**Coding robot kit: a tortoise whose head draws back into its shell**

**Who and why**
- Schools and coding clubs. Pupils build the robot, then program it to hide when poked.
- It stands still; only the head moves.

**What it does**
- Head travels 35 mm, against 2 N, within 2 s each way.
- Drawn in, the face and everything ahead of it lie behind the shell's front edge.
- The top feels a touch, senses light, shows colours, buzzes and vibrates.

**Must fit**
- BBC micro:bit card, 51.6 × 42 × 1.6 mm, with edge contacts at 1.27 mm. It serves as the face; its buttons and USB socket stay reachable with the head out.
- Five contacts for 4 mm plugs or clips, usable with the card fitted.

**Limits**
- Fits inside a 180 mm cube with the head out, leads included.
- At most 450 g with cells.
- 4.5 V supply, from cells that any shop sells.

**Rough handling**
- A 30 N poke on the touch area.
- Lifted by any part of the shell.
- A foot that catches on the table: 5 N at the ground, no lasting bend.
- The head never pushes a finger with more than 15 N.

**Building**
- Pupils use hand tools only, and never solder or glue.
- The structure comes apart and its pieces can build other things.

**Environment and standards**
- Indoors, on a table.
- Electric toy safety to EN 62115: reversed cells, a short circuit or a jammed head must do no harm.

**Volume**
- 5,000 kits a year.

**Making**
- We have machining, printing, moulding and press work. Suppliers cover castings, extrusions, sheet metal, rubber, wood, gears, circuit boards and catalogue parts.

## Design

**What the robot has to survive**

At the 450 g limit the robot weighs 4.4 N, so the poke of 30 N on top is the main load. It runs down through the roof, walls, floor and legs. The catching foot is the second case: 5 N about 44 mm below the hip's root makes 220 N·mm. The drive's own load is small. A head of about 120 g with a friction coefficient of 0.3 needs 0.120 × 9.81 × 0.3 = 0.35 N, plus the pull of its leads, so the brief's 2 N governs.

**A structure that pupils can rebuild**

A moulded dome would be stiff and quick to fit, but it can only ever be a shell. I choose slotted beams of 10 × 10 mm, flat panels with 3.2 mm holes at 5 mm pitch, small brackets and M3 bolts. Three panel widths for the shell, two beam lengths and one nut then cover most of the frame.

Beams and panels are ABS. Together they are about 110 cm³, so aluminium at the same sizes would add 110 × (2.7 − 1.05) = 182 g and break the mass limit.

The beam is an H section. Its slots lie against the web, so a nut or a bracket slides in and rests on the web. Small ribs in each slot pinch the nut by 0.1 mm, and it stays put when its bolt is out.

**What moves with the head**

If only the card moved, every signal between the card and its electronics would cross a flexing cable. I put the card, power board and cells on one sliding deck. Two leads then cross the gap: two wires to the motor and six to the sensor board on the roof. The price is a heavier head, which the friction sum allows.

Three AAA cells give 4.5 V. AA cells would weigh about twice as much and need a longer holder. The card's own ring contacts sit partly inside its socket, so the board repeats the five rings on a front lip.

That lip stands 27 mm ahead of the shell. After 35 mm of travel it lies 8 mm inside.

**Sliding without setting anything by hand**

The deck slides on two PA6 guides, each on two nylon posts. Two beams under the deck, the runners, could also steer it against the guides, but the float of all the bolts between them would decide whether they rub or rattle. They pass 1 mm clear instead. Steering is left to a groove in the motor bracket, in which the rack runs with 0.15 mm a side.

An acetal keeper under each runner reaches below its guide with 0.3 mm of play, so the head can't tip out. Pressing the lip lowers it by 0.3 × 32 / 42 = 0.23 mm. The keepers also stop the head, against the posts at each end of the 35 mm.

**Moving 35 mm in a narrow strip**

Between the runner and the wall there is a strip 20 mm wide. A servo arm would need a 17.5 mm radius; with its hub and pin it overfills the strip. An M3 screw would need 70 turns, or 2,100 rpm for a 2 s stroke.

A 12-tooth pinion of module 1 on an N20 gearmotor moves the rack 37.7 mm a turn. At an estimated 40 rpm that is 25 mm/s, or 1.4 s. Steady force is 0.045 N·m / 6 mm × 0.9 = 6.8 N, so I rate it at 6.5 N against the 2 N needed. The tooth shift of 0.3 avoids undercut at 12 teeth.

A jammed head must stay below 15 N. The motor is about 6 V / 0.4 A = 15 ohm, so 4.5 V alone would drive 0.3 A and push with about 19 N. A 6.8 ohm series resistor, with a few ohms more in the motor's own fuse and bridge, holds the stall to about 0.18 A and 11 N. The resistor then sheds 0.18² × 6.8 = 0.22 W, and is a 1 W part.

**One moulding sets the gear mesh**

The motor bracket holds the gearbox and also forms the groove for the rack. The centre distance therefore depends on two mouldings and on no bolt's float. The pinion goes on by hand: the shaft's flat turns it, and two crush ribs at the shaft's end grip it, which spares the gearbox a hard push.

**Shell and legs**

Two bent steel arches join the roof, slopes and walls. Steel ridge brackets join each slope to a panel that folds back in underneath. The walls bolt to beams along the floor's sides, so the shell lifts off after eight bolts and one plug.

Each leg is a pair of 40 mm beams whose top bears on the rails. A poke from above therefore passes straight from the rails into the legs. A steel hip bracket and a link hold the leg in place.

**Processes at 5,000 kits**

There are 40,000 beams of each length a year, which pays for moulds. The H section's channels open along the pull, and two slides form the slots. Panels need a plain two-plate mould. The beams' channels and ends, the guides, the rack's bar and the motor bracket's walls have 0.6° of draft; the 2 and 3 mm panels and the gear teeth have none. Brackets, nuts, links and arches are stamped from strip, which asks for holes clear of the bends. The boards are FR4, assembled and soldered before packing.

**Electrical faults**

A resettable fuse guards the cells and a smaller one guards the motor. Two MOSFETs, worked by the slide switch, cut the supply and block reversed cells. The motor bridge has dead time between its halves. None of these parts is in the model yet.

**Building and service**

The order is floor and rails, hips, sills, legs, carriage, drive, cells and lower plugs, then the shell as one unit, and last the sensor lead's upper plug and the card. Pupils need a 2 mm hex key, 5.5 and 6 mm spanners and snips for the cable ties. The gearmotor comes wired and screwed to its bracket, because its M1.6 screws take threadlocker.

Cells are changed through the open rear. With the head in, the holder is 15 mm inside; with the head out it is 50 mm inside, which is awkward when the cells are flat.

**Check against the brief**

- Size: met, within 180 mm. 155 wide and 157 high; about 150 long with the head out and the sensor lead's loop counted.
- Mass: met by estimate. The sum of all pieces is about 403 g of 450 g, before leads and the boards' small parts.
- Travel: met, 35 mm between stops.
- Force: met by estimate, 6.5 N against 2 N.
- Time: open. The 1.4 s is for friction alone. A load of 2 N takes 2 × 6 / 0.9 = 13 N·mm of the 76 at stall and leaves about 32 rpm, or 1.7 s. At 10 rpm a volt, 2 s is missed below about 4 V, so a faster gearbox is needed, then a test on weak cells.
- Face hidden: met, with 8 mm to spare at the lip. The deck's tail then stands 25 mm out at the rear.
- Push on a finger: about 11 N by estimate, to be measured.
- Poke of 30 N: to be tested. Over the front spacers it bends the roof by 30 × 25 × 65 / 90 = 542 N·mm. Across a row of holes a 2 mm roof would see 542 / 14.4 = 38 MPa, close to ABS's yield of about 40 MPa. So the roof, and the deck from the same mould, are 3 mm thick, which gives 38 × (2/3)² = 17 MPa and asks for 8 mm bolts where the roof meets the arches. A poke on one side bends the front arch by up to 30 × 65 / 90 × 35 × 65 / 100 = 493 N·mm, or 493 / 2.53 = 195 MPa at a hole. Aluminium 5052 would yield at about that, so the arches are steel like the brackets, with 355 MPa. The thicker panels and the steel cost 2 × 4 + 25 = 33 g in all. A built shell must still take the poke at the front and at one side of the touch area.
- Lifting by the shell: to be tested. At worst one ridge bracket carries the whole 4.4 N, 30 mm from the ridge: 132 N·mm / 0.98 mm³ = 135 MPa, against 355 MPa. The panels round its bolts have yet to be worked out before release.
- Caught foot: to be tested. The hip bracket reaches about 210 MPa at a hole, against 355 MPa. But a sideways push also twists the link between bracket and leg, and the leg is held in line partly by bolt friction. Both need a sum before the test.
- Touch, light, colours, buzzer and vibration: all planned on the sensor board; to be tested. Only the buzzer and the vibration motor are modelled so far.
- Card, buttons, USB and five contacts: met. The socket takes 51.6 × 1.6 mm at 1.27 mm pitch. With the head out the card stands 12 mm ahead of the shell, and the five 4 mm holes lie ahead of the card.
- 4.5 V from shop cells: met, 3 × 1.5 V.
- Hand tools, no solder or glue, reusable pieces: met.
- EN 62115: to be tested.
- Indoors, on a table: met; the steel brackets are zinc-plated.

Two other weak points remain. The head has no end switch, so a timed run may finish stalled on a stop. At 0.18 A the motor's 0.125 A fuse may not trip, so the motor's heat, 0.18² × 15 = 0.49 W, must be shown to be harmless or an end switch added. The groove's play also lets the lip sway by up to 1 mm.

design.py (build123d, millimetres) builds the pieces and their assembly, and ends with product, the parts list, where each made piece names the folder of its shop programs. Its other words: bodies: what moves as one, the first standing still; joins: how the copies of a body hold; joints: a tree, each at 0 in the pose drawn; stops: copies that meet at the end of a range; couples: gears, screws, belts and cables; cables: drawn only; order: each copy with the way it comes from, and how far; show: about six seconds of the product at work; in_place: wound, tied or threaded where it sits; yearly: how many are made in a year; spec: the ratings, loads, sizes and flows of such a product; drives: what moves each axis; tools: tool points with their payload. Part 1 of 2:

FILE: design.py
"""Tortoise coding robot: a bolted kit of slotted beams and perforated panels, whose head slides back into its shell."""

import math

from build123d import *


# ---- The building system
GRID = 5  # hole pitch of panels, webs and arches
HOLE = 3.2  # clears M3, ISO 273 fine
PANEL_T = 2
ROOF_T = 3  # roof and deck; at 2 a 30 N poke would bring the roof close to ABS's yield
BEAM = 10  # H section, square overall
WEB = 2.2
CHANNEL = 6.2
SLOT_PITCH = 10
SLOT_L, SLOT_W = 6.2, 2.2  # takes a nut or a bracket
RIB_R, NUT_GRIP = 0.9, 0.1  # a crush rib at each end of a slot; by so much the pair pinch a nut
LEG_L, BEAM_L = 40, 90
DRAFT = 0.6  # degrees, on moulded walls
NUT_L, NUT_W, NUT_T, NUT_R = 10, 6, 2, 1
M3, M3_PITCH = 3, 0.5
STRIP_T, STRIP_W, STRIP_R = 1.5, 5.8, 1.2  # steel brackets: thickness, width, inner bend radius
STRIP_END, STRIP_CORNER = 3.1, 1  # a hole's centre to the bracket's end, corner radius

# ---- Panels
SHELL_L = 100
FLOOR_W = 100
ROOF_W, SLOPE_W, SIDE_W = 60, 65, 30

# ---- Legs and chassis
TOE_IN = 3  # degrees
HIP_W = 6  # the foot, which lies in the rail's channel
HIP_CORNER = 2.3  # from the foot's centre line to the tab
HIP_DROP = 9.1  # along the tab to the hip bolt: the leg's top then bears on the rails
HIP_REACH = 9.5  # the foot's hole, ahead of the hip bolt
HIP_RUN_OUT = 4.2  # over this length the tab's bend fades into the foot
HIP_Y = 40
RAIL_X = FLOOR_W / 2 - BEAM / 2
INNER_RAIL_X = RAIL_X - BEAM
FLOOR_BOLT_Y = 20
SIN_TOE, COS_TOE = math.sin(math.radians(TOE_IN)), math.cos(math.radians(TOE_IN))
HIP_X = RAIL_X - HIP_CORNER - HIP_DROP * SIN_TOE + STRIP_T * COS_TOE
HIP_Z = (LEG_L - SLOT_PITCH / 2) * COS_TOE + (BEAM - WEB) / 2 * SIN_TOE
RAIL_Z = HIP_Z + HIP_DROP * COS_TOE + STRIP_T * SIN_TOE + WEB / 2
FLOOR_TOP = RAIL_Z + BEAM / 2 + PANEL_T

# ---- Shell
SILL_GAP = 2.5  # room for bolt heads and brackets under the sills
SILL_Z = FLOOR_TOP + SILL_GAP + BEAM / 2
ANGLE_Y = 30
ANGLE_FOOT = RAIL_X - WEB / 2 - INNER_RAIL_X  # corner to the floor bolt
ANGLE_RISE = SILL_Z - FLOOR_TOP  # corner to the sill bolt
WALL_X, WALL_Z = FLOOR_W / 2, FLOOR_TOP + SILL_GAP
WALL_BOLTS_Y = (-40, -10, 10, 40)
ROOF_Z = WALL_Z + 83  # underside
ARCH_Y = SHELL_L / 2 - GRID
ARCH_T, ARCH_W, ARCH_R, ARCH_END = 2, 7, 2, 3.5
ARCH_TOP = 29.3  # half the crown
SLOPE = 45  # degrees
COS_SLOPE = math.cos(math.radians(SLOPE))
ARCH_SLANT = (WALL_X - ARCH_TOP) / COS_SLOPE
ARCH_KNEE = WALL_X - ARCH_TOP  # below the crown
ARCH_BOLT = ROOF_Z - (WALL_Z + SIDE_W - GRID)  # the wall's bolt, below the crown
ARCH_H = ARCH_BOLT + GRID + ARCH_END
SLOPE_SET = 1.1  # the slope panel begins so far down from the crown's corner
ROOF_BOLT_X, SLOPE_BOLT = 15, 3 * GRID
RIDGE_GAP, RIDGE_FLAT, RIDGE_BOLT = 0.1, 8, 2 * GRID
RIDGE_X = ARCH_TOP + (SLOPE_SET + SLOPE_W + RIDGE_GAP) * COS_SLOPE
RIDGE_Z = ROOF_Z - (SLOPE_SET + SLOPE_W + RIDGE_GAP) * COS_SLOPE
RIDGE_HOLE = RIDGE_BOLT + RIDGE_GAP - RIDGE_FLAT * COS_SLOPE  # from the bracket's corner

# ---- Head slide
STROKE = 35
SPACER_AF, SPACER_STUD, SPACER_H, POST_H = 5.5, 6, 8, 10
TAPPED = {SPACER_H: 6, POST_H: 7}  # depth of the thread, by the standoff's height
RUNNER_X, GUIDE_X = 5 * GRID, 3 * GRID  # on the holes of deck and floor
# The guides carry the head and the motor bracket's groove steers it. The runners pass 1 clear of the guides, more than the bolts' float adds up to.
GUIDE_W, GUIDE_CHANNEL = 8, 5.8
GROOVE_PLAY, LIFT_PLAY = 0.15, 0.3  # each side of the rack; under the guides
POST_Y = (-40, 35)  # the rear pair
GUIDE_Z = FLOOR_TOP + POST_H + WEB / 2
DECK_FRONT = -60
DECK_TOP = GUIDE_Z + BEAM / 2 + ROOF_T
DECK_BOLTS_Y = (DECK_FRONT + GRID, DECK_FRONT + BEAM_L - GRID)
KEEPER_T, KEEPER_REACH, KEEPER_BOLT, KEEPER_L = 2, 12.5, 15, 38
KEEPER_TONGUE = POST_Y[1] - POST_Y[0] - SPACER_AF / math.cos(math.radians(30)) - STROKE  # runs from post to post
KEEPER_Y = (POST_Y[0] + POST_Y[1] - STROKE) / 2

# ---- Drive
MOTOR_X, MOTOR_Y = -41.5, -10
MOTOR_W, MOTOR_H, GEARBOX_L, CAN_L, CAP_L = 12, 10, 9, 13.5, 1.5  # N20 gearmotor
SHAFT_D, SHAFT_FLAT, SHAFT_L, BOSS_D, MOTOR_BOLTS, M1_6 = 3, 2.5, 10, 4, 9, 1.6  # N20 face and D shaft
TAG_X, TAG_L = 4, 3
CRIMP_L, CRIMP_W, CRIMP_PITCH, CRIMP_AT = 4.6, 0.7, 4, 5  # dents in the can's flats that hold its magnets; their middle, from the gearbox
SILL_TOP = SILL_Z + BEAM / 2
PINION_Z = SILL_TOP + 0.8  # its lower face, flush with the shaft's end and clear of the sill
MOTOR_Z = PINION_Z + SHAFT_L  # the gearbox's face
MOTOR_TOP = MOTOR_Z + GEARBOX_L + CAN_L + CAP_L
MODULE, TEETH, SHIFT, PRESSURE, BACKLASH = 1, 12, 0.3, 20, 0.2
MESH_PLAY = 0.1  # added to the centre distance, which may then close by 0.35 and open by 0.45
GEAR_H, HUB_D, HUB_L, LEAD_IN = 6, 5.2, 2.2, 0.6  # face width; hub above the teeth; chamfer on what enters
BORE_PLAY = 0.06  # the D bore is so much over the shaft
SHAFT_GRIP, GRIP_R, GRIP_L = 0.1, 0.25, 1.2  # two crush ribs in it pinch the shaft's end by so much; their radius and length
TOOTH_PITCH = math.pi * MODULE
RACK_TEETH = (13, 3)  # ahead of and behind the pinion
RACK_X, RACK_Z = -RUNNER_X - BEAM / 2, GUIDE_Z + WEB / 2  # the runner's face, and the floor of its upper slots
RACK_LINE = RACK_X - MOTOR_X - MODULE * (TEETH / 2 + SHIFT) - MESH_PLAY  # runner to pitch line
RACK_BACK, SOLE_T = 2.3, 1.6  # runner to the toothed bar, where the bracket's blade runs; the sole under both
SOLE_W = RACK_LINE + MODULE + 0.2  # its smooth edge stands past the teeth
TONGUE_T, TONGUE_W, TONGUE_L = 1.8, 5.6, 9.6
TONGUES_Y, RACK_BOLTS_Y = (-45, -25, -5, 15), (-25, 15)
MOUNT_T, MOUNT_BACK, MOUNT_HALF, MOUNT_BOLT_Y = 1.5, 7, 24, 20  # motor bracket: wall, shaft to outer edge, half length, its bolts
MOUNT_BAY, MOUNT_END = 8, 4.5  # shaft to the walls beside the pinion; tongue below its bolt
TIE_W, TIE_T, TIE_HEAD = 2.5, 1, (5, 4.7, 3.6)  # cable tie 2.5 x 100; its head along the strap, across and outward
LEAD_TIE_AT = (-GRID / 2, DECK_FRONT + SHELL_L - GRID)  # between two of the deck's holes
SLEEVE_D, WIRE_D, LEAD_D = 2.6, 1.3, 4

# ---- Power board and what stands on it
PCB_T, PCB_R, PCB_HOLE = 1.6, 3, 3.2
POWER_W, POWER_FRONT, POWER_REAR = 60, -77, 10
POWER_Z = DECK_TOP + SPACER_H
POWER_TOP = POWER_Z + PCB_T
POWER_BOLTS = [(x, y) for x in (-RUNNER_X, RUNNER_X) for y in (-40, 5)]
RINGS_X, RING_HOLE, RING_D, RING_Y = (-21.5, -11.3, 0, 11.3, 21.5), 4, 5.6, -72.5
SOCKET_Y, SOCKET_L, SOCKET_W, SOCKET_H, SOCKET_DEPTH = -62.2, 56.4, 8.6, 15.3, 8  # 80-way micro:bit edge socket
WAYS, WAY_PITCH, TAIL_L = 40, 1.27, 1.8
CARD_W, CARD_H, CARD_R, CARD_RING = 51.6, 42, 3, 8  # BBC micro:bit
LAMP_PITCH, LAMP_Z, BUTTON_X, BUTTON_Z, BUTTON, BUTTON_H = 4, 20.5, 20, 21.4, 6.2, 3.2
PLUNGER_D, BUTTON_STUDS, BUTTON_LEGS = 3.5, 4.4, 4.5
USB_LEGS = [(7.2, 2, 1.7), (4.8, 4.6, 1.2)]  # pairs of soldered legs: apart, below the card's top, and their height
PLUG_GRIP = 0.04  # by which contacts pinch a card, pin or plug
CELL_D, CELL_L, CELL_PITCH = 10.3, 44.3, 11.5  # IEC LR03 (AAA)
HOLDER_Y, HOLDER_L, HOLDER_W, HOLDER_H, HOLDER_WALL = -18.5, 52, 36, 12, 1.5
HOLDER_SCREWS = [(-12, -11.5), (12, 11.5)]  # countersunk, under the cells
M2_5, SUNK_HEAD, SUNK_BY = 2.5, 5.6, 0.1  # ISO 10642; its head lies below the holder's floor
CELL_Z = HOLDER_WALL + CELL_D / 2
CRADLE_LIP = 2.3  # above the cells' middle
CELL_ROWS = [(-CELL_PITCH, 1), (0, -1), (CELL_PITCH, 1)]  # y, and the way its plus points
CELL_PLUS = HOLDER_L / 2 - HOLDER_WALL - 1  # where the plus contact stands
HOLDER_PINS = [(HOLDER_L / 2 - 2, -CELL_PITCH), (2 - HOLDER_L / 2, CELL_PITCH)]  # plus, minus
PIN_D, PIN_HOLE, PIN_TAIL = 0.8, 1, 3
HEADER_AT, PIN_PITCH, PIN_SQ, HEADER_H, HEADER_PIN, PLUG_H = (-26.5, -53.5), 2.54, 0.64, 2.5, 6, 16  # 2.54 mm header
AUX_AT = (-21.3, -49.5)  # spare header
SWITCH_AT = (14.5, POWER_REAR - 2.6)  # its lever points out of the shell's open rear: 36 deep with the head out, at the mouth with it in
SWITCH_PITCH, SWITCH_PIN, SWITCH_LUGS, SWITCH_LUG = 2, 0.9, 8.2, 1.5  # C&K OS102011MA1Q: pins, lugs and their holes
ZH_W, ZH_L, ZH_H, ZH_PLUG, ZH_DEPTH = 13.5, 5, 3.7, (10.5, 5.5, 2.4), 4  # JST ZH, six ways, side entry
POWER_ZH = (0, POWER_REAR - 0.5)  # its mouth

# ---- Sensor board
SENSOR_W, SENSOR_L, SENSOR_Y = 38, 53, 2.5
SENSOR_BOLTS = [(x, y) for x in (-15, 15) for y in (-22.5, 22.5)]
SENSOR_Z = ROOF_Z + ROOF_T + SPACER_H
SENSOR_TOP = SENSOR_Z + PCB_T
BUZZER_Y, BUZZER_D, BUZZER_H, BUZZER_PINS = 6.5, 12.2, 6.5, 5
COIN_Y, COIN_D, COIN_H = -6.5, 10, 3
COIN_PADS = [(7.5, -12), (7.5, -14)]
SENSOR_ZH = (0, SENSOR_L / 2 - 0.5)

UP = (Align.CENTER, Align.CENTER, Align.MIN)
DOWN = (Align.CENTER, Align.CENTER, Align.MAX)
TAPER = math.tan(math.radians(DRAFT))


# ---- Moulded pieces
def beam_blank(length, width=BEAM, channel=CHANNEL):
    """The H section with the web's holes, along x; the channels open to +z and -z."""
    half, lean = BEAM / 2, BEAM / 2 * TAPER
    flare = (BEAM - WEB) / 2 * TAPER
    with BuildPart() as beam:
        with BuildSketch(Plane.XZ):
            end = length / 2
            Polygon((end, 0), (end - lean, half), (lean - end, half), (-end, 0), (lean - end, -half), (end - lean, -half), align=None)
        extrude(amount=width / 2, both=True)
        with BuildSketch(Plane.YZ):
            Polygon((-channel / 2, WEB / 2), (channel / 2, WEB / 2), (channel / 2 + flare, half), (-channel / 2 - flare, half), align=None)
            mirror(about=Plane.XZ)
        extrude(amount=length, both=True, mode=Mode.SUBTRACT)
        with GridLocations(GRID, 0, length // GRID + 1, 1):
            Hole(HOLE / 2)
    return beam.part


def beam_of(length):
    """A nut is pressed flush between a slot's ribs, led in by its round corners, and stays there without its bolt."""
    blank = beam_blank(length)
    with BuildSketch() as ribbed:
        Rectangle(SLOT_L, SLOT_W)
        with GridLocations(NUT_W - NUT_GRIP + 2 * RIB_R, 0, 2, 1):
            Circle(RIB_R, mode=Mode.SUBTRACT)
    with BuildPart() as beam:
        add(blank)
        with BuildSketch(Plane.XZ):
            with GridLocations(SLOT_PITCH, WEB + SLOT_W, length // SLOT_PITCH, 2):
                add(ribbed.sketch)
        extrude(amount=BEAM, both=True, mode=Mode.SUBTRACT)
    return beam.part


def make_leg_beam():
    return beam_of(LEG_L)


def make_long_beam():
    return beam_of(BEAM_L)


def make_guide():
    """Narrower than a beam and without slots, so that no nut's end can catch in it."""
    blank = beam_blank(BEAM_L, GUIDE_W, GUIDE_CHANNEL)
    with BuildPart() as guide:
        add(blank)
        with BuildSketch(Plane.YZ):  # draft on the flanges' faces
            side, lean = GUIDE_W / 2, BEAM * TAPER
            Polygon((side, 0), (side - lean, BEAM), (lean - side, BEAM), (-side, 0), (lean - side, -BEAM), (side - lean, -BEAM), align=None)
        extrude(amount=BEAM_L, both=True, mode=Mode.INTERSECT)
    return guide.part


def panel_of(width, length, thickness=PANEL_T):
    """A perforated panel whose edges run through a row of holes."""
    with BuildPart() as panel:
        with BuildSketch():
            Rectangle(width, length)
            with GridLocations(GRID, GRID, width // GRID + 1, length // GRID + 1):
                Circle(HOLE / 2, mode=Mode.SUBTRACT)
        extrude(amount=thickness)
    return panel.part


def make_floor_panel():
    return panel_of(FLOOR_W, BEAM_L)


def make_roof_panel():
    return panel_of(ROOF_W, SHELL_L, ROOF_T)


def make_slope_panel():
    return panel_of(SLOPE_W, SHELL_L)


def make_side_panel():
    return panel_of(SIDE_W, SHELL_L)


def make_keeper():
    with BuildPart() as keeper:
        with BuildSketch():
            RectangleRounded(BEAM, KEEPER_L, STRIP_CORNER)
        extrude(amount=KEEPER_T)
        with BuildSketch():  # the tongue, under the guide
            with Locations((-KEEPER_REACH / 2, 0)):
                RectangleRounded(KEEPER_REACH, KEEPER_TONGUE, STRIP_CORNER)
        extrude(amount=KEEPER_T - LIFT_PLAY)
        with Locations((0, -KEEPER_BOLT), (0, KEEPER_BOLT)):
            Hole(HOLE / 2)
    return keeper.part


def make_pinion():
    """It is pushed by hand flush with the end of the shaft, whose flat turns it; only the ribs grip, to spare the gearbox. The teeth's lead-in lies below z = 0."""
    angle = math.radians(PRESSURE)
    pitch_r = MODULE * TEETH / 2
    base_r, tip_r, root_r = pitch_r * math.cos(angle), pitch_r + MODULE * (1 + SHIFT), pitch_r - MODULE * (1.25 - SHIFT)
    thick = TOOTH_PITCH / 2 + 2 * SHIFT * MODULE * math.tan(angle) - BACKLASH / 2

    def flank(r, side):
        roll = math.acos(min(base_r / r, 1))
        turn = thick / (2 * pitch_r) + math.tan(angle) - angle - math.tan(roll) + roll
        return r * math.cos(turn), side * r * math.sin(turn)

    radii = [base_r + (tip_r - base_r) * (k / 5) ** 1.5 for k in range(6)]
    with BuildSketch() as tooth:
        with BuildLine():
            for side in (-1, 1):
                Line((0, 0), flank(base_r, side))
                Spline(*[flank(r, side) for r in radii])
            ThreePointArc(flank(tip_r, -1), (tip_r, 0), flank(tip_r, 1))
        make_face()
    with BuildPart() as pinion:
        with BuildSketch(Plane.XY.offset(-LEAD_IN)):
            Circle(root_r)
            with PolarLocations(0, TEETH):
                add(tooth.sketch)
        extrude(amount=GEAR_H)
        with BuildSketch(Plane.XZ):
            Polygon((tip_r - 2 * LEAD_IN, -LEAD_IN), (tip_r + LEAD_IN, -LEAD_IN), (tip_r + LEAD_IN, LEAD_IN / 4), align=None)
        revolve(axis=Axis.Z, mode=Mode.SUBTRACT)
        Cylinder(HUB_D / 2, GEAR_H + HUB_L - LEAD_IN, align=UP)
        with BuildSketch():  # N20 D shaft
            Circle((SHAFT_D + BORE_PLAY) / 2)
            with Locations((0, (SHAFT_D - BORE_PLAY) / 2 - SHAFT_FLAT)):
                Rectangle(SHAFT_D, SHAFT_D, align=(Align.CENTER, Align.MAX), mode=Mode.SUBTRACT)
        extrude(amount=SHAFT_L, both=True, mode=Mode.SUBTRACT)
        with Locations((0, 0, GRIP_L - LEAD_IN)):  # crush ribs, each with a ramp
            with GridLocations(SHAFT_D - SHAFT_GRIP + 2 * GRIP_R, 0, 2, 1):
                Cylinder(GRIP_R, GRIP_L, align=DOWN)
                Cone(GRIP_R, GRIP_R / 2, LEAD_IN, align=UP)
        with Locations((0, 0, GEAR_H + HUB_L - LEAD_IN)):  # lead-in
            Cone(SHAFT_D / 2 - LEAD_IN, SHAFT_D / 2 + 0.4, 1, align=DOWN, mode=Mode.SUBTRACT)
    return pinion.part


def span(x0, x1, y0, y1):
    """A rectangle between these lines."""
    with BuildSketch(mode=Mode.PRIVATE) as sketch:
        with Locations(((x0 + x1) / 2, (y0 + y1) / 2)):
            Rectangle(x1 - x0, y1 - y0)
    return sketch.sketch


def make_rack():
    """Its sole meets the runner on x = 0, the teeth point to -x, and the pinion stands at y = 0."""
    front, rear = -RACK_TEETH[0] * TOOTH_PITCH, MOUNT_HALF - MOTOR_Y
    root, tip, slant = 1.25 * MODULE - RACK_LINE, -MODULE - RACK_LINE, math.tan(math.radians(PRESSURE))
    half, middle = TOOTH_PITCH / 4 - BACKLASH / 4, (root - RACK_BACK) / 2
    at_root, at_tip = half + 1.25 * MODULE * slant, half - MODULE * slant
    sole, bar = span(-SOLE_W, 0, front, rear), span(root, -RACK_BACK, front, rear)
    with BuildPart() as rack:
        extrude(sole, amount=-SOLE_T)
        extrude(bar, amount=GEAR_H, taper=DRAFT)
        with BuildSketch():  # teeth
            with Locations(*[(0, (k + 0.5) * TOOTH_PITCH) for k in range(-RACK_TEETH[0], RACK_TEETH[1])]):
                Polygon((middle, -at_root), (middle, at_root), (root, at_root), (tip, at_tip), (tip, -at_tip), (root, -at_root), align=None)
        extrude(amount=GEAR_H)
        with BuildSketch():  # tongues, in the runner's slots
            with Locations(*[((TONGUE_L + root + 0.2) / 2, y - MOTOR_Y) for y in TONGUES_Y]):
                RectangleRounded(TONGUE_L - root - 0.2, TONGUE_W, STRIP_CORNER)
        extrude(amount=TONGUE_T)
        with Locations(*[(BEAM / 2, y - MOTOR_Y) for y in RACK_BOLTS_Y]):
            Hole(HOLE / 2)
    return rack.part


MOUNT_SEAT = -RAIL_X - WEB / 2 - MOTOR_X  # the sill's web, from the shaft
MOUNT_BOLTS = [(y - MOTOR_Y, SILL_Z - MOTOR_Z) for y in (-MOUNT_BOLT_Y, MOUNT_BOLT_Y)]  # y and z


def make_motor_bracket():
    """The gearbox stands on z = 0. The rack runs between a blade and a fence of this one moulding, so no bolt's float reaches the mesh."""
    front, rear, t = -MOUNT_HALF - MOTOR_Y, MOUNT_HALF - MOTOR_Y, MOUNT_T
    to_sill, to_rack, to_bolt = [MOTOR_Z - t - z for z in (SILL_TOP, RACK_Z, SILL_Z)]
    play = GROOVE_PLAY - to_rack * TAPER  # at the walls' roots; the draft gives the rest
    blade, fence = RACK_X - RACK_BACK - MOTOR_X + play, RACK_X - SOLE_W - MOTOR_X - play
    outer, inner = MOUNT_SEAT - TONGUE_T - to_bolt * TAPER, MOUNT_SEAT + to_bolt * TAPER
    crossings = (-MOUNT_BAY - t, MOUNT_BAY + t, rear - 2 * t)
    entering = [  # each with its depth
        (span(blade, blade + t, front, rear), to_rack - TONGUE_T - 2 * LIFT_PLAY),
        (span(fence - t, fence, MOUNT_BAY, rear), to_rack + SOLE_T + LEAD_IN),
        *[(span(outer, inner, y - TONGUE_W / 2, y + TONGUE_W / 2), to_bolt + MOUNT_END) for y, _ in MOUNT_BOLTS]]
    standing = [span(outer, inner, front, -MOUNT_BAY), span(outer, inner, MOUNT_BAY, rear), *[span(outer, fence - t / 2, y, y + t) for y in crossings]]
    ribs = [span(outer, blade + t / 2, y, y + t) for y in crossings]
    plate = span(-MOUNT_BACK, blade + t, front, rear)
    with BuildPart() as bracket:
        extrude(plate, amount=-t)
        for wall, depth in entering:
            extrude(Pos(0, 0, -t) * wall, amount=-depth, taper=DRAFT)
            chamfer([e for e in bracket.edges(Select.LAST) if abs(e.center().Z + t + depth) < 1e-3], LEAD_IN * 2 / 3)
        for wall in standing:  # on the sill
            extrude(Pos(0, 0, -t) * wall, amount=-to_sill, taper=DRAFT)
        for rib in ribs:  # over the rack
            extrude(Pos(0, 0, -t) * rib, amount=GEAR_H + 3 * LIFT_PLAY - to_rack, taper=DRAFT)
        Cylinder(BOSS_D / 2 + 0.03, t, align=DOWN, mode=Mode.SUBTRACT)  # N20 face: boss and two M1.6
        with GridLocations(0, MOTOR_BOLTS, 1, 2):
            Cylinder(M1_6 / 2 + 0.1, t, align=DOWN, mode=Mode.SUBTRACT)
        with Locations(*[Location((MOUNT_SEAT, y, z), (0, 90, 0)) for y, z in MOUNT_BOLTS]):
            Cylinder(HOLE / 2, 3 * TONGUE_T, mode=Mode.SUBTRACT)
    return bracket.part


# ---- Stamped pieces: the base lies on z = 0 and the flanges rise to +z
def bent_section(outer, thickness, radius):
    """The section of a strip from the corners of its outer face, which turns left at each."""
    corners = [Vector(p) for p in outer]
    normals = [(b - a).normalized().rotate(Axis.Z, 90) for a, b in zip(corners, corners[1:])]
    mitres = [normals[0], *[(a + b) / (1 + a.dot(b)) for a, b in zip(normals, normals[1:])], normals[-1]]
    inner = [p + m * thickness for p, m in zip(corners, mitres)]
    with BuildSketch(Plane.YZ) as section:
        with BuildLine():
            FilletPolyline(*corners, radius=radius + thickness)
            FilletPolyline(*inner, radius=radius)
            Line(corners[0], inner[0])
            Line(corners[-1], inner[-1])
        make_face()
    return section.sketch


def along(corner, angle, run):
    """The point (y, z) that lies run from a corner, on a flange that rises at angle."""
    return corner[0] + run * math.cos(math.radians(angle)), corner[1] + run * math.sin(math.radians(angle))


def on_flange(corner, angle, run, x=0):
    """That point as a place, with z square to the flange."""
    return Location((x, *along(corner, angle, run)), (angle, 0, 0))


def end_corners(part, thickness, *ends):
    """The two short edges at each end (x, y, z) of a strip."""
    short = [e for e in part.edges().filter_by(GeomType.LINE) if abs(e.length - thickness) < 1e-3]
    return [e for end in ends for e in sorted(short, key=lambda e: (e.center() - Vector(end)).length)[:2]]


def make_nut():
    with BuildPart() as nut:
        with BuildSketch():
            RectangleRounded(NUT_W, NUT_L, NUT_R)
        extrude(amount=NUT_T)
        Hole(M3 / 2)  # tapped M3
    return nut.part


def make_link():
    with BuildPart() as link:
        with BuildSketch():
            RectangleRounded(STRIP_W, SLOT_PITCH + 2 * STRIP_END, STRIP_CORNER)
        extrude(amount=STRIP_T)
        with GridLocations(0, SLOT_PITCH, 1, 2):
            Hole(HOLE / 2)
    return link.part


def make_angle_bracket():
    outer = [(-ANGLE_FOOT - STRIP_END, 0), (0, 0), (0, ANGLE_RISE + STRIP_END)]
    section = bent_section(outer, STRIP_T, STRIP_R)
    with BuildPart() as bracket:
        extrude(section, amount=STRIP_W / 2, both=True)
        fillet(end_corners(bracket, STRIP_T, (0, *outer[0]), (0, *outer[-1])), STRIP_CORNER)
        with Locations(on_flange((0, 0), 0, -ANGLE_FOOT), on_flange((0, 0), 90, ANGLE_RISE)):
            Cylinder(HOLE / 2, 3 * STRIP_T, mode=Mode.SUBTRACT)
    return bracket.part


def make_ridge_bracket():
    left, right, leg = (-RIDGE_FLAT / 2, 0), (RIDGE_FLAT / 2, 0), RIDGE_HOLE + STRIP_END
    outer = [along(left, 180 - SLOPE, leg), left, right, along(right, SLOPE, leg)]
    section = bent_section(outer, STRIP_T, STRIP_R)
    with BuildPart() as bracket:
        extrude(section, amount=STRIP_W / 2, both=True)
        fillet(end_corners(bracket, STRIP_T, (0, *outer[0]), (0, *outer[-1])), STRIP_CORNER)
        with Locations(on_flange(left, 180 - SLOPE, RIDGE_HOLE), on_flange(right, SLOPE, RIDGE_HOLE)):
            Cylinder(HOLE / 2, 3 * STRIP_T, mode=Mode.SUBTRACT)
    return bracket.part


ARCH_CROWN_HOLES = [k * GRID for k in range(-4, 5)]
ARCH_SLANT_HOLES = [SLOPE_SET + SLOPE_BOLT + k * GRID for k in range(-2, 2)]  # none in the bends
ARCH_LEG_HOLES = [ARCH_BOLT - ARCH_KNEE - k * GRID for k in range(-1, 7)]


def make_arch():
    crown, knee, foot = (ARCH_TOP, 0), (WALL_X, ARCH_KNEE), (WALL_X, ARCH_H)
    outer = [(-y, z) for y, z in (foot, knee, crown)] + [crown, knee, foot]
    section = bent_section(outer, ARCH_T, ARCH_R)
    side = [on_flange(crown, SLOPE, run) for run in ARCH_SLANT_HOLES] + [on_flange(knee, 90, run) for run in ARCH_LEG_HOLES]
    with BuildPart() as arch:
        extrude(section, amount=ARCH_W / 2, both=True)
        fillet(end_corners(arch, ARCH_T, (0, *outer[0]), (0, *outer[-1])), STRIP_CORNER)
        with Locations(*[Pos(0, y) for y in ARCH_CROWN_HOLES], *side, *[Rot(0, 0, 180) * place for place in side]):
            Cylinder(HOLE / 2, 3 * ARCH_T, mode=Mode.SUBTRACT)
    return arch.part


HIP_ANGLE = 90 - TOE_IN
HIP_BEND = HIP_CORNER - (STRIP_R + STRIP_T) * math.tan(math.radians(HIP_ANGLE / 2))  # where the foot's flat ends
HIP_FADE = [(STRIP_W / 2 + HIP_RUN_OUT * k / 4, (1 + math.cos(math.pi * k / 4)) / 2) for k in range(5)]  # x, and the share of the bend that is left


def hip_line(share, depth):
    """Start, middle and end (y, z) of the foot's curled edge, depth inside its outer face."""
    if not share:
        return [(HIP_BEND + (HIP_W / 2 - HIP_BEND) * k / 2, depth) for k in range(3)]
    turn = share * math.radians(HIP_ANGLE)
    length = turn * (STRIP_R + STRIP_T / 2) + (1 - share) * (HIP_W / 2 - HIP_BEND)
    outer = length / turn + STRIP_T / 2
    return [(HIP_BEND + (outer - depth) * math.sin(turn * k / 2), outer - (outer - depth) * math.cos(turn * k / 2)) for k in range(3)]


def hip_section(x, share):
    outer, inner = hip_line(share, 0), hip_line(share, STRIP_T)
    with BuildSketch(Plane.YZ.offset(x), mode=Mode.PRIVATE) as section:
        with BuildLine():
            for start, middle, end in (outer, inner):
                ThreePointArc(start, middle, end) if share else Line(start, end)
            Line(outer[0], inner[0])
            Line(outer[2], inner[2])
        make_face()
    return section.sketch


def make_right_hip_bracket():
    """The tab's bend runs out into the foot without a relief, so the strip keeps its full section."""
    corner, flat, front = (HIP_CORNER, 0), HIP_FADE[-1][0], HIP_REACH + STRIP_END
    outer = [(-HIP_W / 2, 0), corner, along(corner, HIP_ANGLE, HIP_DROP + STRIP_END)]
    section, fade = bent_section(outer, STRIP_T, STRIP_R), [hip_section(*row) for row in HIP_FADE]
    foot = span(0, flat, -HIP_W / 2, HIP_BEND) + span(flat, front, -HIP_W / 2, HIP_W / 2)
    with BuildPart() as bracket:
        extrude(section, amount=STRIP_W / 2, both=True)
        extrude(foot, amount=STRIP_T)
        loft(fade, ruled=True)
        fillet(end_corners(bracket, STRIP_T, (0, *outer[-1]), (front, 0, STRIP_T / 2)), STRIP_CORNER)
        with Locations(Pos(HIP_REACH, 0), on_flange(corner, HIP_ANGLE, HIP_DROP)):
            Cylinder(HOLE / 2, 3 * STRIP_T, mode=Mode.SUBTRACT)
    return bracket.part


def make_left_hip_bracket():
    right = make_right_hip_bracket()
    with BuildPart() as bracket:
        add(right)
        mirror(about=Plane.YZ, mode=Mode.REPLACE)
    return bracket.part


# ---- Circuit boards
HEADER_PINS = [(HEADER_AT[0] + k * PIN_PITCH / 2, HEADER_AT[1]) for k in (-1, 1)]


def make_power_board():
    with BuildPart() as board:
        with BuildSketch():
            with Locations((0, (POWER_FRONT + POWER_REAR) / 2)):
                RectangleRounded(POWER_W, POWER_REAR - POWER_FRONT, PCB_R)
        extrude(amount=PCB_T)
        with Locations(*POWER_BOLTS, *[(x, HOLDER_Y + y) for x, y in HOLDER_SCREWS]):
            Hole(PCB_HOLE / 2)
        with Locations(*[(x, RING_Y) for x in RINGS_X]):  # for 4 mm banana plugs
            Hole(RING_HOLE / 2)
        with Locations(*HEADER_PINS, *[(x, HOLDER_Y + y) for x, y in HOLDER_PINS]):
            Hole(PIN_HOLE / 2)
        with Locations(AUX_AT):
            with GridLocations(0, PIN_PITCH, 1, 3):
                Hole(PIN_HOLE / 2)
        with Locations(SWITCH_AT):
            with GridLocations(SWITCH_PITCH, 0, 3, 1):
                Hole(SWITCH_PIN / 2)
            with GridLocations(SWITCH_LUGS, 0, 2, 1):
                Hole(SWITCH_LUG / 2)
    return board.part


def make_sensor_board():
    with BuildPart() as board:
        with BuildSketch():
            RectangleRounded(SENSOR_W, SENSOR_L, PCB_R)
        extrude(amount=PCB_T)
        with Locations(*SENSOR_BOLTS):
            Hole(PCB_HOLE / 2)
        with Locations((-BUZZER_PINS / 2, BUZZER_Y), (BUZZER_PINS / 2, BUZZER_Y), *COIN_PADS):
            Hole(PIN_HOLE / 2)
    return board.part


# ---- Bought fasteners
def hexagon(across_flats):
    with BuildSketch() as sketch:
        RegularPolygon(across_flats / 2, 6, major_radius=False, rotation=30)
    return sketch.sketch


def button_bolt(length):
    """ISO 7380 M3."""
    key = Pos(0, 0, 0.6) * hexagon(2)
    with BuildPart() as bolt:
        with BuildSketch(Plane.XZ):
            with BuildLine():
                Polyline((1.25, 1.65), (0, 1.65), (0, -length), (1.15, -length), (M3 / 2, 0.35 - length), (M3 / 2, 0), (2.85, 0), (2.85, 0.25))
                RadiusArc((2.85, 0.25), (1.25, 1.65), -3.2)
            make_face()
        revolve(axis=Axis.Z)
        extrude(key, amount=2, mode=Mode.SUBTRACT)
    return bolt.part


def make_bolt():
    return button_bolt(6)


def make_long_bolt():
    return button_bolt(8)


def make_motor_screw():
    """ISO 4762 M1.6 x 3."""
    key = Pos(0, 0, 0.7) * hexagon(1.5)
    with BuildPart() as screw:
        Cylinder(1.5, M1_6, align=UP)
        Cylinder(M1_6 / 2, 3, align=DOWN)
        extrude(key, amount=1, mode=Mode.SUBTRACT)
    return screw.part


def make_holder_screw():
    """ISO 10642 M2.5 x 6."""
    key = Pos(0, 0, -1.1) * hexagon(1.5)
    with BuildPart() as screw:
        Cone(M2_5 / 2, SUNK_HEAD / 2, (SUNK_HEAD - M2_5) / 2, align=DOWN)
        Cylinder(M2_5 / 2, 6, align=DOWN)
        extrude(key, amount=2, mode=Mode.SUBTRACT)
    return screw.part


def make_holder_nut():
    """ISO 4032 M2.5."""
    flats = hexagon(5)
    with BuildPart() as nut:
        extrude(flats, amount=2)
        Hole(M2_5 / 2)
    return nut.part


def make_lock_nut():
    """ISO 10511 M3."""
    flats = hexagon(5.5)
    with BuildPart() as nut:
        extrude(flats, amount=2.4)
        Cylinder(2.6, 4, align=UP)
        fillet(nut.edges().group_by(Axis.Z)[-1], 0.6)
        Hole(M3 / 2)
    return nut.part


def standoff_of(height):
    flats = hexagon(SPACER_AF)
    with BuildPart() as standoff:
        extrude(flats, amount=height)
        Cylinder(M3 / 2, SPACER_STUD, align=DOWN)
        with Locations((0, 0, height)):
            Cylinder(M3 / 2, TAPPED[height], align=DOWN, mode=Mode.SUBTRACT)
    return standoff.part


def make_spacer():
    return standoff_of(SPACER_H)


def make_post():
    return standoff_of(POST_H)


# ---- Bought drive parts: the gearbox's face lies on z = 0, the shaft points to +z
def can_section():
    with BuildSketch() as section:
        Circle(MOTOR_W / 2)
        Rectangle(MOTOR_W + 1, MOTOR_H, mode=Mode.INTERSECT)
    return section.sketch


def make_gearbox():
    with BuildPart() as gearbox:
        Box(MOTOR_W, MOTOR_H, 1.5, align=DOWN)  # front plate
        with Locations((0, 0, 1 - GEARBOX_L)):
            Box(MOTOR_W, MOTOR_H, 1, align=DOWN)
        with Locations((MOTOR_W / 2 - 1.1, 1.1 - MOTOR_H / 2, -0.5), (1.1 - MOTOR_W / 2, MOTOR_H / 2 - 1.1, -0.5)):
            Cylinder(1, GEARBOX_L - 1, align=DOWN)  # posts
        with Locations((-1.8, -1.8, 0.8 - GEARBOX_L), (2.4, 1.8, 0.8 - GEARBOX_L)):
            Cylinder(2.9, 3.2, align=UP)  # middle gears
        Cylinder(BOSS_D / 2, 0.8, align=UP)
        Cylinder(SHAFT_D / 2 + 0.03, 4, mode=Mode.SUBTRACT)
        with GridLocations(MOTOR_BOLTS, 0, 2, 1):
            Cylinder(M1_6 / 2, 4, mode=Mode.SUBTRACT)
    return gearbox.part


def make_motor_can():
    section = Pos(0, 0, -GEARBOX_L) * can_section()
    with BuildPart() as can:
        extrude(section, amount=-CAN_L)
        with BuildSketch(*[Plane.XZ.offset(side * MOTOR_H / 2) for side in (-1, 1)]):
            with Locations((0, -GEARBOX_L - CRIMP_AT)):
                with GridLocations(CRIMP_PITCH, 0, 2, 1):
                    SlotOverall(CRIMP_L, CRIMP_W, rotation=90)
        extrude(amount=0.3, both=True, mode=Mode.SUBTRACT)
        with Locations((0, 0, -GEARBOX_L - CAN_L - CAP_L)):
            Cylinder(2.5, 1, align=DOWN)  # rear bearing
            with GridLocations(2 * TAG_X, 0, 2, 1):
                Box(0.4, 1.8, TAG_L, align=DOWN)  # terminals
    return can.part


def make_motor_cap():
    section = Pos(0, 0, -GEARBOX_L - CAN_L) * can_section()
    with BuildPart() as cap:
        extrude(section, amount=-CAP_L)
    return cap.part


def make_motor_shaft():
    with BuildPart() as shaft:
        with BuildSketch(Plane.XY.offset(-4.5)):  # the last gear
            Circle(3.3)
            with PolarLocations(3.5, 22):
                Rectangle(0.9, 0.5)
        extrude(amount=2.8)
        with Locations((0, 0, SHAFT_L)):
            Cylinder(SHAFT_D / 2, SHAFT_L + 2, align=DOWN)
        with Locations((SHAFT_D / 2 - SHAFT_FLAT, 0, 1)):
            Box(SHAFT_D, SHAFT_D, SHAFT_L, align=(Align.MAX, Align.CENTER, Align.MIN), mode=Mode.SUBTRACT)
    return shaft.part


TIE_LEAD = MOTOR_W / 2 + SLEEVE_D / 2 + 0.1  # the motor lead passes the tie here, behind the can


def make_cable_tie():
    """Closed round the motor's can and its lead."""
    section = Rot(0, 0, 90) * can_section()
    with BuildSketch() as bundle:
        add(section)
        with Locations((0, TIE_LEAD)):
            Circle(SLEEVE_D / 2 + 0.1)
            Rectangle(SLEEVE_D + 0.2, SLEEVE_D, align=(Align.CENTER, Align.MAX))
    with BuildPart() as tie:
        with BuildSketch():
            offset(bundle.sketch, TIE_T)
        extrude(amount=TIE_W)
        with Locations(Location((0, TIE_LEAD + SLEEVE_D / 2 + 0.1, TIE_W / 2), (-90, 0, 0))):
            Box(*TIE_HEAD, align=UP)
        extrude(bundle.sketch, amount=TIE_W, mode=Mode.SUBTRACT)
    return tie.part


def make_lead_tie():
    """Closed round the sensor lead and through two holes of the deck, whose top lies on z = 0."""
    with BuildSketch(Plane.XZ) as bundle:
        with Locations((0, LEAD_D / 2)):
            Circle(LEAD_D / 2)
            Rectangle(LEAD_D, LEAD_D / 2 + ROOF_T, align=(Align.CENTER, Align.MAX))
    with BuildPart() as tie:
        extrude(offset(bundle.sketch, TIE_T, mode=Mode.PRIVATE), amount=TIE_W / 2, both=True)
        with Locations((0, 0, -ROOF_T)):
            Box(*TIE_HEAD, align=DOWN)
        extrude(bundle.sketch, amount=TIE_W, both=True, mode=Mode.SUBTRACT)
    return tie.part


# ---- Bought electrical parts
def make_edge_socket():
    with BuildPart() as socket:
        Box(SOCKET_L, SOCKET_W, SOCKET_H, align=UP)
        with Locations((0, 0, SOCKET_H)):  # slot for the micro:bit's edge, with a lead-in
            Box(CARD_W, PCB_T - PLUG_GRIP, SOCKET_DEPTH, align=DOWN, mode=Mode.SUBTRACT)
            Box(CARD_W + 1, PCB_T + 1, 0.8, align=DOWN, mode=Mode.SUBTRACT)
            with GridLocations(SOCKET_L, 0, 2, 1):  # recesses in the ends
                Box(1.6, SOCKET_W - 3, SOCKET_H - 4.5, align=DOWN, mode=Mode.SUBTRACT)
            with Locations((WAYS * WAY_PITCH / 2 - 0.6, -SOCKET_W / 2, 0)):  # notch that marks the first way
                Box(0.8, 0.8, 2.5, align=DOWN, mode=Mode.SUBTRACT)
        with GridLocations(0, SOCKET_W, 1, 2):  # where the contacts come out
            Box(WAYS * WAY_PITCH + 0.4, 1.2, 1.8, align=UP, mode=Mode.SUBTRACT)
    return socket.part


def make_socket_contacts():
    inner, outer = SOCKET_W / 2 - 0.6, SOCKET_W / 2 + TAIL_L
    with BuildPart() as pair:
        with BuildSketch(Plane.YZ):
            Polygon((inner, 0), (outer, 0), (outer, 0.3), (inner + 0.4, 0.3), (inner + 0.4, 1.8), (inner, 1.8), align=None)
            mirror(about=Plane.YZ)
        extrude(amount=0.25, both=True)
    with BuildPart() as contacts:
        with GridLocations(WAY_PITCH, 0, WAYS, 1):
            add(pair.part)
    return contacts.part


def make_card():
    """The micro:bit, upright, its face to -y."""
    with BuildPart() as card:
        with BuildSketch(Plane.XZ) as outline:
            Rectangle(CARD_W, CARD_H, align=(Align.CENTER, Align.MIN))
            fillet(outline.vertices().group_by(Axis.Y)[-1], CARD_R)
            with Locations(*[(x, CARD_RING) for x in RINGS_X]):
                Circle(RING_D / 2, mode=Mode.SUBTRACT)
            with Locations((1.2 - CARD_W / 2, BUTTON_Z)):  # tooling hole
                Circle(0.5, mode=Mode.SUBTRACT)
        extrude(amount=PCB_T / 2, both=True)
        with BuildSketch(Plane.XZ.offset(-PCB_T / 2)):  # processor, interface chip and motion sensors
            with Locations((15, 29), (-12, 26)):
                Rectangle(6, 6)
            with Locations((19, 19), (19, 14.5)):
                Rectangle(2, 2)
        extrude(amount=-1)
    return card.part


def make_card_rings():
    with BuildPart() as rings:
        with BuildSketch(Plane.XZ):
            with Locations(*[(x, CARD_RING) for x in RINGS_X]):
                Circle(RING_D / 2)
                Circle(RING_HOLE / 2, mode=Mode.SUBTRACT)
        extrude(amount=PCB_T / 2, both=True)
    return rings.part


def make_card_leds():
    with BuildPart() as leds:
        with BuildSketch(Plane.XZ.offset(PCB_T / 2)):
            with Locations((0, LAMP_Z)):
                with GridLocations(LAMP_PITCH, LAMP_PITCH, 5, 5):
                    Rectangle(1, 2)
        extrude(amount=0.7)
    return leds.part


def make_card_fittings():
    """Bright metal: the buttons' covers and all soldered legs on the face; the USB socket and the reset switch on the back."""
    with BuildPart() as fittings:
        with BuildSketch(Plane.XZ.offset(PCB_T / 2 + BUTTON_H)):
            with Locations((-BUTTON_X, BUTTON_Z), (BUTTON_X, BUTTON_Z)):
                RectangleRounded(BUTTON, BUTTON, 0.4)
                Circle(PLUNGER_D / 2 + 0.1, mode=Mode.SUBTRACT)
                with GridLocations(BUTTON_STUDS, BUTTON_STUDS, 2, 2):
                    Circle(0.5, mode=Mode.SUBTRACT)
        extrude(amount=0.3)
        with BuildSketch(Plane.XZ.offset(PCB_T / 2)):
            with Locations((-BUTTON_X, BUTTON_Z), (BUTTON_X, BUTTON_Z)):
                with GridLocations(BUTTON_LEGS, BUTTON + 0.8, 2, 2):
                    Rectangle(1.1, 0.8)
        extrude(amount=0.7)
        with BuildSketch(Plane.XZ.offset(PCB_T / 2)):
            for apart, below, height in USB_LEGS:
                with Locations((-apart / 2, CARD_H - below), (apart / 2, CARD_H - below)):
                    RectangleRounded(1.2, height, 0.55)
                    RectangleRounded(0.6, height - 0.6, 0.25, mode=Mode.SUBTRACT)
        extrude(amount=0.15)
        with BuildSketch(Plane.XY.offset(CARD_H + 1.2)):
            with Locations((0, PCB_T / 2 + 1.4)):
                RectangleRounded(7.8, 2.8, 0.9)
                RectangleRounded(7, 2, 0.6, mode=Mode.SUBTRACT)
        extrude(amount=-5.5)
        with Locations((-9, PCB_T / 2 + 1.5, CARD_H - 4)):
            Box(BUTTON, 3, BUTTON)
    return fittings.part


def make_card_buttons():
    with BuildPart() as buttons:
        with Locations(Plane.XZ.offset(PCB_T / 2)):
            with Locations((-BUTTON_X, BUTTON_Z), (BUTTON_X, BUTTON_Z)):
                Box(BUTTON, BUTTON, BUTTON_H, align=UP)
                Cylinder(PLUNGER_D / 2, BUTTON_H + 1.5, align=UP)
                with GridLocations(BUTTON_STUDS, BUTTON_STUDS, 2, 2):  # studs that hold the cover
                    Cylinder(0.5, BUTTON_H + 0.7, align=UP)
    return buttons.part


def make_card_socket():
    """The micro:bit's own JST PH battery socket, on its back."""
    with BuildPart() as socket:
        with Locations((-18.5, PCB_T / 2 + 2.5, CARD_H - 0.5)):
            Box(8, 5, 6, align=DOWN)
            Box(5.8, 3.4, 5, align=DOWN, mode=Mode.SUBTRACT)
    return socket.part


def make_cell():
    with BuildPart() as cell:
        Cylinder(CELL_D / 2, CELL_L - 1.2, align=UP)
        chamfer(cell.edges().filter_by(GeomType.CIRCLE), 0.4)
        Cylinder(1.85, CELL_L, align=UP)
    return cell.part


def holder_ends(x, terminals=True):
    """A place at each end of each cell, x from the middle, with z pointing outward; the terminals are the two that lead to the pins."""
    return [Location((side * x, y, CELL_Z), (0, 90 * side, 0)) for y, _ in CELL_ROWS for side in (-1, 1) if terminals or side * y >= 0]

def make_cell_holder():
    with BuildPart() as holder:
        with BuildSketch(Plane.YZ) as end:
            Rectangle(HOLDER_W, HOLDER_H, align=(Align.CENTER, Align.MIN))
            fillet(end.vertices().group_by(Axis.Y)[-1], 3)
        extrude(amount=HOLDER_L / 2, both=True)
        with Locations((0, 0, HOLDER_WALL)):
            Box(HOLDER_L - 2 * HOLDER_WALL, 2 * CELL_PITCH + CELL_D + 0.4, HOLDER_H, align=UP, mode=Mode.SUBTRACT)
            with GridLocations(0, CELL_PITCH, 1, 2):  # ribs between the cells
                Box(HOLDER_L - 2 * HOLDER_WALL, 0.9, CELL_D / 2, align=UP)
        with BuildSketch(*[Plane.YZ.offset(side * HOLDER_L / 3) for side in (-1, 1)]):  # cradles that reach past the cells' middle
            Rectangle(HOLDER_W, CELL_Z + CRADLE_LIP, align=(Align.CENTER, Align.MIN))
            with Locations(*[(y, CELL_Z + 0.1) for y, _ in CELL_ROWS]):
                Circle(CELL_D / 2 + 0.1, mode=Mode.SUBTRACT)
        extrude(amount=2, both=True)
        with Locations((0, 0, CELL_Z)):  # room for fingers
            Box(HOLDER_L / 2, HOLDER_W, HOLDER_H, align=UP, mode=Mode.SUBTRACT)
        with Locations(*holder_ends(HOLDER_L / 2)):  # recesses and holes for the eyelets
            Cylinder(4.4, 0.6, align=DOWN, mode=Mode.SUBTRACT)
            Cylinder(1, HOLDER_WALL, align=DOWN, mode=Mode.SUBTRACT)
        with Locations(*[(side * HOLDER_L / 2, -side * CELL_PITCH / 2, CELL_Z) for side in (-1, 1)]):  # a slot beside each terminal
            Box(HOLDER_WALL, 1.8, 6, mode=Mode.SUBTRACT)
        with Locations(*HOLDER_PINS):
            Cylinder(PIN_D / 2, HOLDER_WALL, align=UP, mode=Mode.SUBTRACT)
        with Locations(*[(x, y, HOLDER_WALL) for x, y in HOLDER_SCREWS]):
            CounterSinkHole(PCB_HOLE / 2, SUNK_HEAD / 2 + SUNK_BY, HOLDER_WALL, 90)
    return holder.part


def make_holder_contacts():
    inside = HOLDER_L / 2 - HOLDER_WALL
    height = inside - (CELL_L - CELL_PLUS) - 0.5
    coil = Helix(pitch=height / 3, height=height, radius=3, cone_angle=-20)
    with BuildPart() as spring:
        with BuildSketch(Plane(coil @ 0, z_dir=coil % 0)):
            Circle(0.3)
        sweep(path=coil, is_frenet=True)
    with BuildPart() as contacts:
        with Locations(*holder_ends(inside)):  # plates
            Cylinder(3.8, 0.4, align=DOWN)
        with Locations(*holder_ends(HOLDER_L / 2 - 0.6, terminals=False)):  # eyelets through the end walls
            Cylinder(1, HOLDER_WALL - 0.6, align=DOWN)
            Cylinder(2.8, 0.5, align=UP)
            Cylinder(0.7, 0.5, align=UP, mode=Mode.SUBTRACT)
        with Locations(*[Location((way * (CELL_PLUS - 0.1), y, CELL_Z), (0, 90 * way, 0)) for y, way in CELL_ROWS]):
            Cylinder(1.7, 0.9, align=UP)
        with Locations(*[Location((-way * (inside - 0.4), y, CELL_Z), (0, 90 * way, 0)) for y, way in CELL_ROWS]):
            add(spring.part)
        with Locations(*[(x, y, -PIN_TAIL) for x, y in HOLDER_PINS]):
            Cylinder(PIN_D / 2, PIN_TAIL + HOLDER_WALL + 1.6, align=UP)
    return contacts.part


def make_motor_header():
    with BuildPart() as header:
        Box(2 * PIN_PITCH, PIN_PITCH, HEADER_H, align=UP)
        with Locations((0, 0, -PIN_TAIL)):
            with GridLocations(PIN_PITCH, 0, 2, 1):
                Box(PIN_SQ, PIN_SQ, PIN_TAIL + HEADER_H + HEADER_PIN, align=UP)
    return header.part


def make_motor_plug():
    with BuildPart() as plug:
        Box(2 * PIN_PITCH, PIN_PITCH, PLUG_H, align=UP)
        with GridLocations(PIN_PITCH, 0, 2, 1):
            Box(PIN_SQ - PLUG_GRIP, PIN_SQ - PLUG_GRIP, HEADER_PIN + 1, align=UP, mode=Mode.SUBTRACT)
        with Locations((0, 0, PLUG_H)):
            with GridLocations(PIN_PITCH, 0, 2, 1):
                Box(1.8, 1.8, 2, align=DOWN, mode=Mode.SUBTRACT)
    return plug.part


def make_lead_socket():
    """Its mouth lies on y = 0 and looks to +y."""
    with BuildPart() as socket:
        Box(ZH_W, ZH_L, ZH_H, align=(Align.CENTER, Align.MAX, Align.MIN))
        with Locations((0, -ZH_DEPTH / 2, ZH_H / 2)):
            Box(ZH_PLUG[0] - PLUG_GRIP, ZH_DEPTH, ZH_PLUG[2] - PLUG_GRIP, mode=Mode.SUBTRACT)
            with Locations((0, 0, ZH_PLUG[2] / 2)):  # keyway
                Box(2, ZH_DEPTH, 0.6, mode=Mode.SUBTRACT)
        with Locations((0, -ZH_L - 0.5, 0)):  # solder tails
            with GridLocations(1.5, 0, 6, 1):
                Box(0.5, 1, 0.4, align=UP)
    return socket.part


def make_lead_plug():
    with BuildPart() as plug:
        with Locations((0, ZH_PLUG[1] / 2 - ZH_DEPTH, ZH_H / 2)):
            Box(*ZH_PLUG)
            with Locations((0, 0, ZH_PLUG[2] / 2)):  # key
                Box(1.8, ZH_PLUG[1], 0.5)
    return plug.part


def make_buzzer():
    with BuildPart() as buzzer:
        Cylinder(BUZZER_D / 2, BUZZER_H, align=UP)
        fillet(buzzer.edges().group_by(Axis.Z)[-1], 0.6)
        with Locations((0, 0, BUZZER_H)):  # sound hole
            Hole(1.2, 2)
        with Locations((2.3, -2.3, BUZZER_H)):  # dimple that marks its plus
            Hole(0.8, 0.3)
        with Locations((0, -BUZZER_D / 2, 0)):  # notch for its base's catch
            Box(1.2, 1, 2.2, align=UP, mode=Mode.SUBTRACT)
        with GridLocations(BUZZER_PINS, 0, 2, 1):
            Cylinder(PIN_D / 2, PIN_TAIL, align=DOWN)
    return buzzer.part


def make_vibration_motor():
    with BuildPart() as motor:
        Cylinder(COIN_D / 2, COIN_H, align=DOWN)
        fillet(motor.edges().group_by(Axis.Z)[0], 0.4)
        with Locations((COIN_D / 2, 0, 0)):  # tab for its leads
            Box(3, 3, 1, align=DOWN)
    return motor.part


# ---- Where everything stands
def place(origin, x_dir, z_dir):
    return Plane(origin, x_dir=x_dir, z_dir=z_dir).location


def turned(places):
    """These places on the right side, and their twins on the left."""
    return [Rot(0, 0, angle) * p for angle in (0, 180) for p in places]


def lying(x, y, z):
    """A beam that runs fore and aft, with its channels up and down; its own x is the robot's y."""
    return place((x, y, z), (0, 1, 0), (0, 0, 1))


def bolted(face, above=0, below=0, turn=0):
    """A bolt and its nut on the z axis of a place: the head bears so far above it, the nut so far below."""
    return face * Pos(0, 0, above), face * Pos(0, 0, -below - NUT_T) * Rot(0, 0, turn)


def slot(beam, x, side):
    """The middle of a beam's web at a slot, with z toward the bolt's head."""
    return beam * Pos(x, 0, 0) * Rot(0, 90 - 90 * side, 0)


def through_web(beam, x, side, thickness):
    """Holds a bracket on the web, with the nut in the far slot."""
    return bolted(slot(beam, x, side), WEB / 2 + thickness, WEB / 2)


def onto_flanges(beam, x, side, thickness):
    """Holds a panel on the flanges' edges, with the nut in the near slot."""
    return bolted(slot(beam, x, side), BEAM / 2 + thickness, -WEB / 2 - SLOT_W)


SIDES = (1, -1)
RUNNER_Y = DECK_FRONT + BEAM_L / 2
outer_rails = [lying(s * RAIL_X, 0, RAIL_Z) for s in SIDES]
inner_rails = [lying(s * INNER_RAIL_X, 0, RAIL_Z) for s in SIDES]
sills = [place((s * RAIL_X, 0, SILL_Z), (0, 1, 0), (s, 0, 0)) for s in SIDES]
guides = [lying(s * GUIDE_X, 0, GUIDE_Z) for s in SIDES]
runners = [lying(s * RUNNER_X, RUNNER_Y, GUIDE_Z) for s in SIDES]
long_beams = outer_rails + inner_rails + sills + runners
keepers = [Pos(s * RUNNER_X, KEEPER_Y, GUIDE_Z - BEAM / 2 - KEEPER_T) * Rot(0, 0, 90 - 90 * s) for s in SIDES]
posts = [Pos(s * GUIDE_X, y, FLOOR_TOP) for s in SIDES for y in POST_Y]
angles = [place((s * (RAIL_X - WEB / 2), y, FLOOR_TOP), (0, -s, 0), (0, 0, 1)) for s in SIDES for y in (-ANGLE_Y, ANGLE_Y)]

HIPS = [(s, y) for s in SIDES for y in (HIP_REACH - HIP_Y, HIP_REACH + HIP_Y)]  # side, and y of the hip bolt
hips = [place((s * RAIL_X, y, RAIL_Z - WEB / 2), (0, -s, 0), (0, 0, -1)) for s, y in HIPS]
legs = [place((s * HIP_X, y, HIP_Z), (s * SIN_TOE, 0, COS_TOE), (s * COS_TOE, 0, -SIN_TOE)) for s, y in HIPS]
leg_beams = [[leg * Pos((SLOT_PITCH - LEG_L) / 2, s * k * BEAM, -WEB / 2) for k in (1, 2)] for leg, (s, _) in zip(legs, HIPS)]
links = [[leg * Pos(0, s * BEAM / 2), leg * Pos(-2 * SLOT_PITCH, s * 1.5 * BEAM)] for leg, (s, _) in zip(legs, HIPS)]

arches = [place((0, y, ROOF_Z), (0, -1, 0), (0, 0, -1)) for y in (-ARCH_Y, ARCH_Y)]
roof = Pos(0, 0, ROOF_Z)
slope = Pos(ARCH_TOP, 0, ROOF_Z) * Rot(0, SLOPE, 0) * Pos(SLOPE_SET, 0, 0)  # each panel's upper edge; x runs down it
fold = Pos(RIDGE_X, 0, RIDGE_Z) * Rot(0, 180 - SLOPE, 0) * Pos(RIDGE_GAP, 0, 0)
wall = Pos(WALL_X, 0, WALL_Z + SIDE_W) * Rot(0, 90, 0)
ridges = turned([place((RIDGE_X - RIDGE_FLAT / 2, y, RIDGE_Z), (0, 1, 0), (-1, 0, 0)) for y in (-ARCH_Y, ARCH_Y)])

motor = place((MOTOR_X, MOTOR_Y, MOTOR_Z), (0, 1, 0), (0, 0, -1))  # its flats face sideways
card = Pos(0, SOCKET_Y, POWER_TOP + SOCKET_H - SOCKET_DEPTH)
holder = Pos(0, HOLDER_Y, POWER_TOP)
cells = [holder * Location((way * (CELL_PLUS - CELL_L), y, CELL_Z), (0, 90 * way, 0)) for y, way in CELL_ROWS]
power_spacers = [Pos(x, y, DECK_TOP) for x, y in POWER_BOLTS]
sensor_spacers = [Pos(x, SENSOR_Y + y, ROOF_Z + ROOF_T) for x, y in SENSOR_BOLTS]
lead_sockets = [Pos(*POWER_ZH, POWER_TOP), Pos(SENSOR_ZH[0], SENSOR_Y + SENSOR_ZH[1], SENSOR_TOP)]

# Every bolted joint by its job: (bolt, nut); None where a post or a lock nut takes that part
FASTENINGS = {
    "floor": [onto_flanges(rail, y, 1, PANEL_T) for rail in outer_rails for y in (-FLOOR_BOLT_Y, FLOOR_BOLT_Y)],
    "hip": [through_web(rail, y, -1, STRIP_T) for rail in outer_rails for y in (-HIP_Y, HIP_Y)],
    **{f"leg {i} rear": [through_web(pair[0], x, 1, STRIP_T) for x in (1.5 * SLOT_PITCH, -SLOT_PITCH / 2)] for i, pair in enumerate(leg_beams)},
    **{f"leg {i} front": [through_web(pair[1], -SLOT_PITCH / 2, 1, STRIP_T)] for i, pair in enumerate(leg_beams)},
    "hip bolt": [(leg * Pos(0, 0, STRIP_T), None) for leg in legs],
    **{f"sill {i}": [through_web(sill, y, -1, STRIP_T) for y in (-ANGLE_Y, ANGLE_Y)] for i, sill in enumerate(sills)},
    "inner rail": [onto_flanges(rail, y, 1, PANEL_T + STRIP_T) for rail in inner_rails for y in (-ANGLE_Y, ANGLE_Y)],
    **{f"guide {i}": [(guide * Pos(y, 0, WEB / 2), None) for y in POST_Y] for i, guide in enumerate(guides)},
    "post": [(None, bolted(post, 0, PANEL_T, 90)[1]) for post in posts],
    "motor": [through_web(sills[1], y, 1, TONGUE_T) for y in (-MOUNT_BOLT_Y, MOUNT_BOLT_Y)],
    "wall": [onto_flanges(sill, y, 1, PANEL_T) for sill in sills for y in WALL_BOLTS_Y],
    "roof": [bolted(roof * Pos(x, y), ROOF_T, ARCH_T, 90) for x in (-ROOF_BOLT_X, ROOF_BOLT_X) for y in (-ARCH_Y, ARCH_Y)],
    "slope": [bolted(p, PANEL_T, ARCH_T, 90) for p in turned([slope * Pos(SLOPE_BOLT, y) for y in (-ARCH_Y, ARCH_Y)])],
    "upright": [bolted(p, PANEL_T, ARCH_T, 90) for p in turned([wall * Pos(GRID, y) for y in (-ARCH_Y, ARCH_Y)])],
    "ridge": [bolted(p, PANEL_T, STRIP_T) for p in turned([slope * Pos(SLOPE_W - RIDGE_BOLT, y) for y in (-ARCH_Y, ARCH_Y)])],
    "fold": [bolted(p, PANEL_T, STRIP_T) for p in turned([fold * Pos(RIDGE_BOLT, y) for y in (-ARCH_Y, ARCH_Y)])],
    "sensor board": [bolted(p, SPACER_H + PCB_T, ROOF_T) for p in sensor_spacers],
    "deck": [onto_flanges(runner, y - RUNNER_Y, 1, ROOF_T) for runner in runners for y in DECK_BOLTS_Y],
    "rack": [through_web(runners[1], y - RUNNER_Y, 1, TONGUE_T) for y in RACK_BOLTS_Y],
    "keeper": [onto_flanges(runner, KEEPER_Y + y - RUNNER_Y, -1, KEEPER_T) for runner in runners for y in (-KEEPER_BOLT, KEEPER_BOLT)],
    "power board": [bolted(p, SPACER_H + PCB_T, ROOF_T) for p in power_spacers],
}
HEAD_JOBS = ("deck", "rack", "keeper", "power board")
LONG_JOBS = ("hip bolt", "inner rail", "guide 0", "guide 1", "roof", "deck")  # through a lock nut, three layers or the thick roof, into nylon, or on into a web to centre it
BOLTS, LONG_BOLTS = [[(job, bolt) for job, pairs in FASTENINGS.items() for bolt, _ in pairs if bolt is not None and (job in LONG_JOBS) == long]
                     for long in (False, True)]
NUTS = [(job, nut) for job, pairs in FASTENINGS.items() for _, nut in pairs if nut is not None]

if __name__ == "__main__":
    leg_beam, long_beam, roof_panel, slope_panel, side_panel = make_leg_beam(), make_long_beam(), make_roof_panel(), make_slope_panel(), make_side_panel()
    arch, ridge, angle, link, keeper = make_arch(), make_ridge_bracket(), make_angle_bracket(), make_link(), make_keeper()
    right_hip, left_hip, guide = make_right_hip_bracket(), make_left_hip_bracket(), make_guide()
    bolt, long_bolt, nut, lock_nut, motor_screw = make_bolt(), make_long_bolt(), make_nut(), make_lock_nut(), make_motor_screw()
    spacer, post, cell, lead_socket, lead_plug = make_spacer(), make_post(), make_cell(), make_lead_socket(), make_lead_plug()
    holder_screw, holder_nut = make_holder_screw(), make_holder_nut()
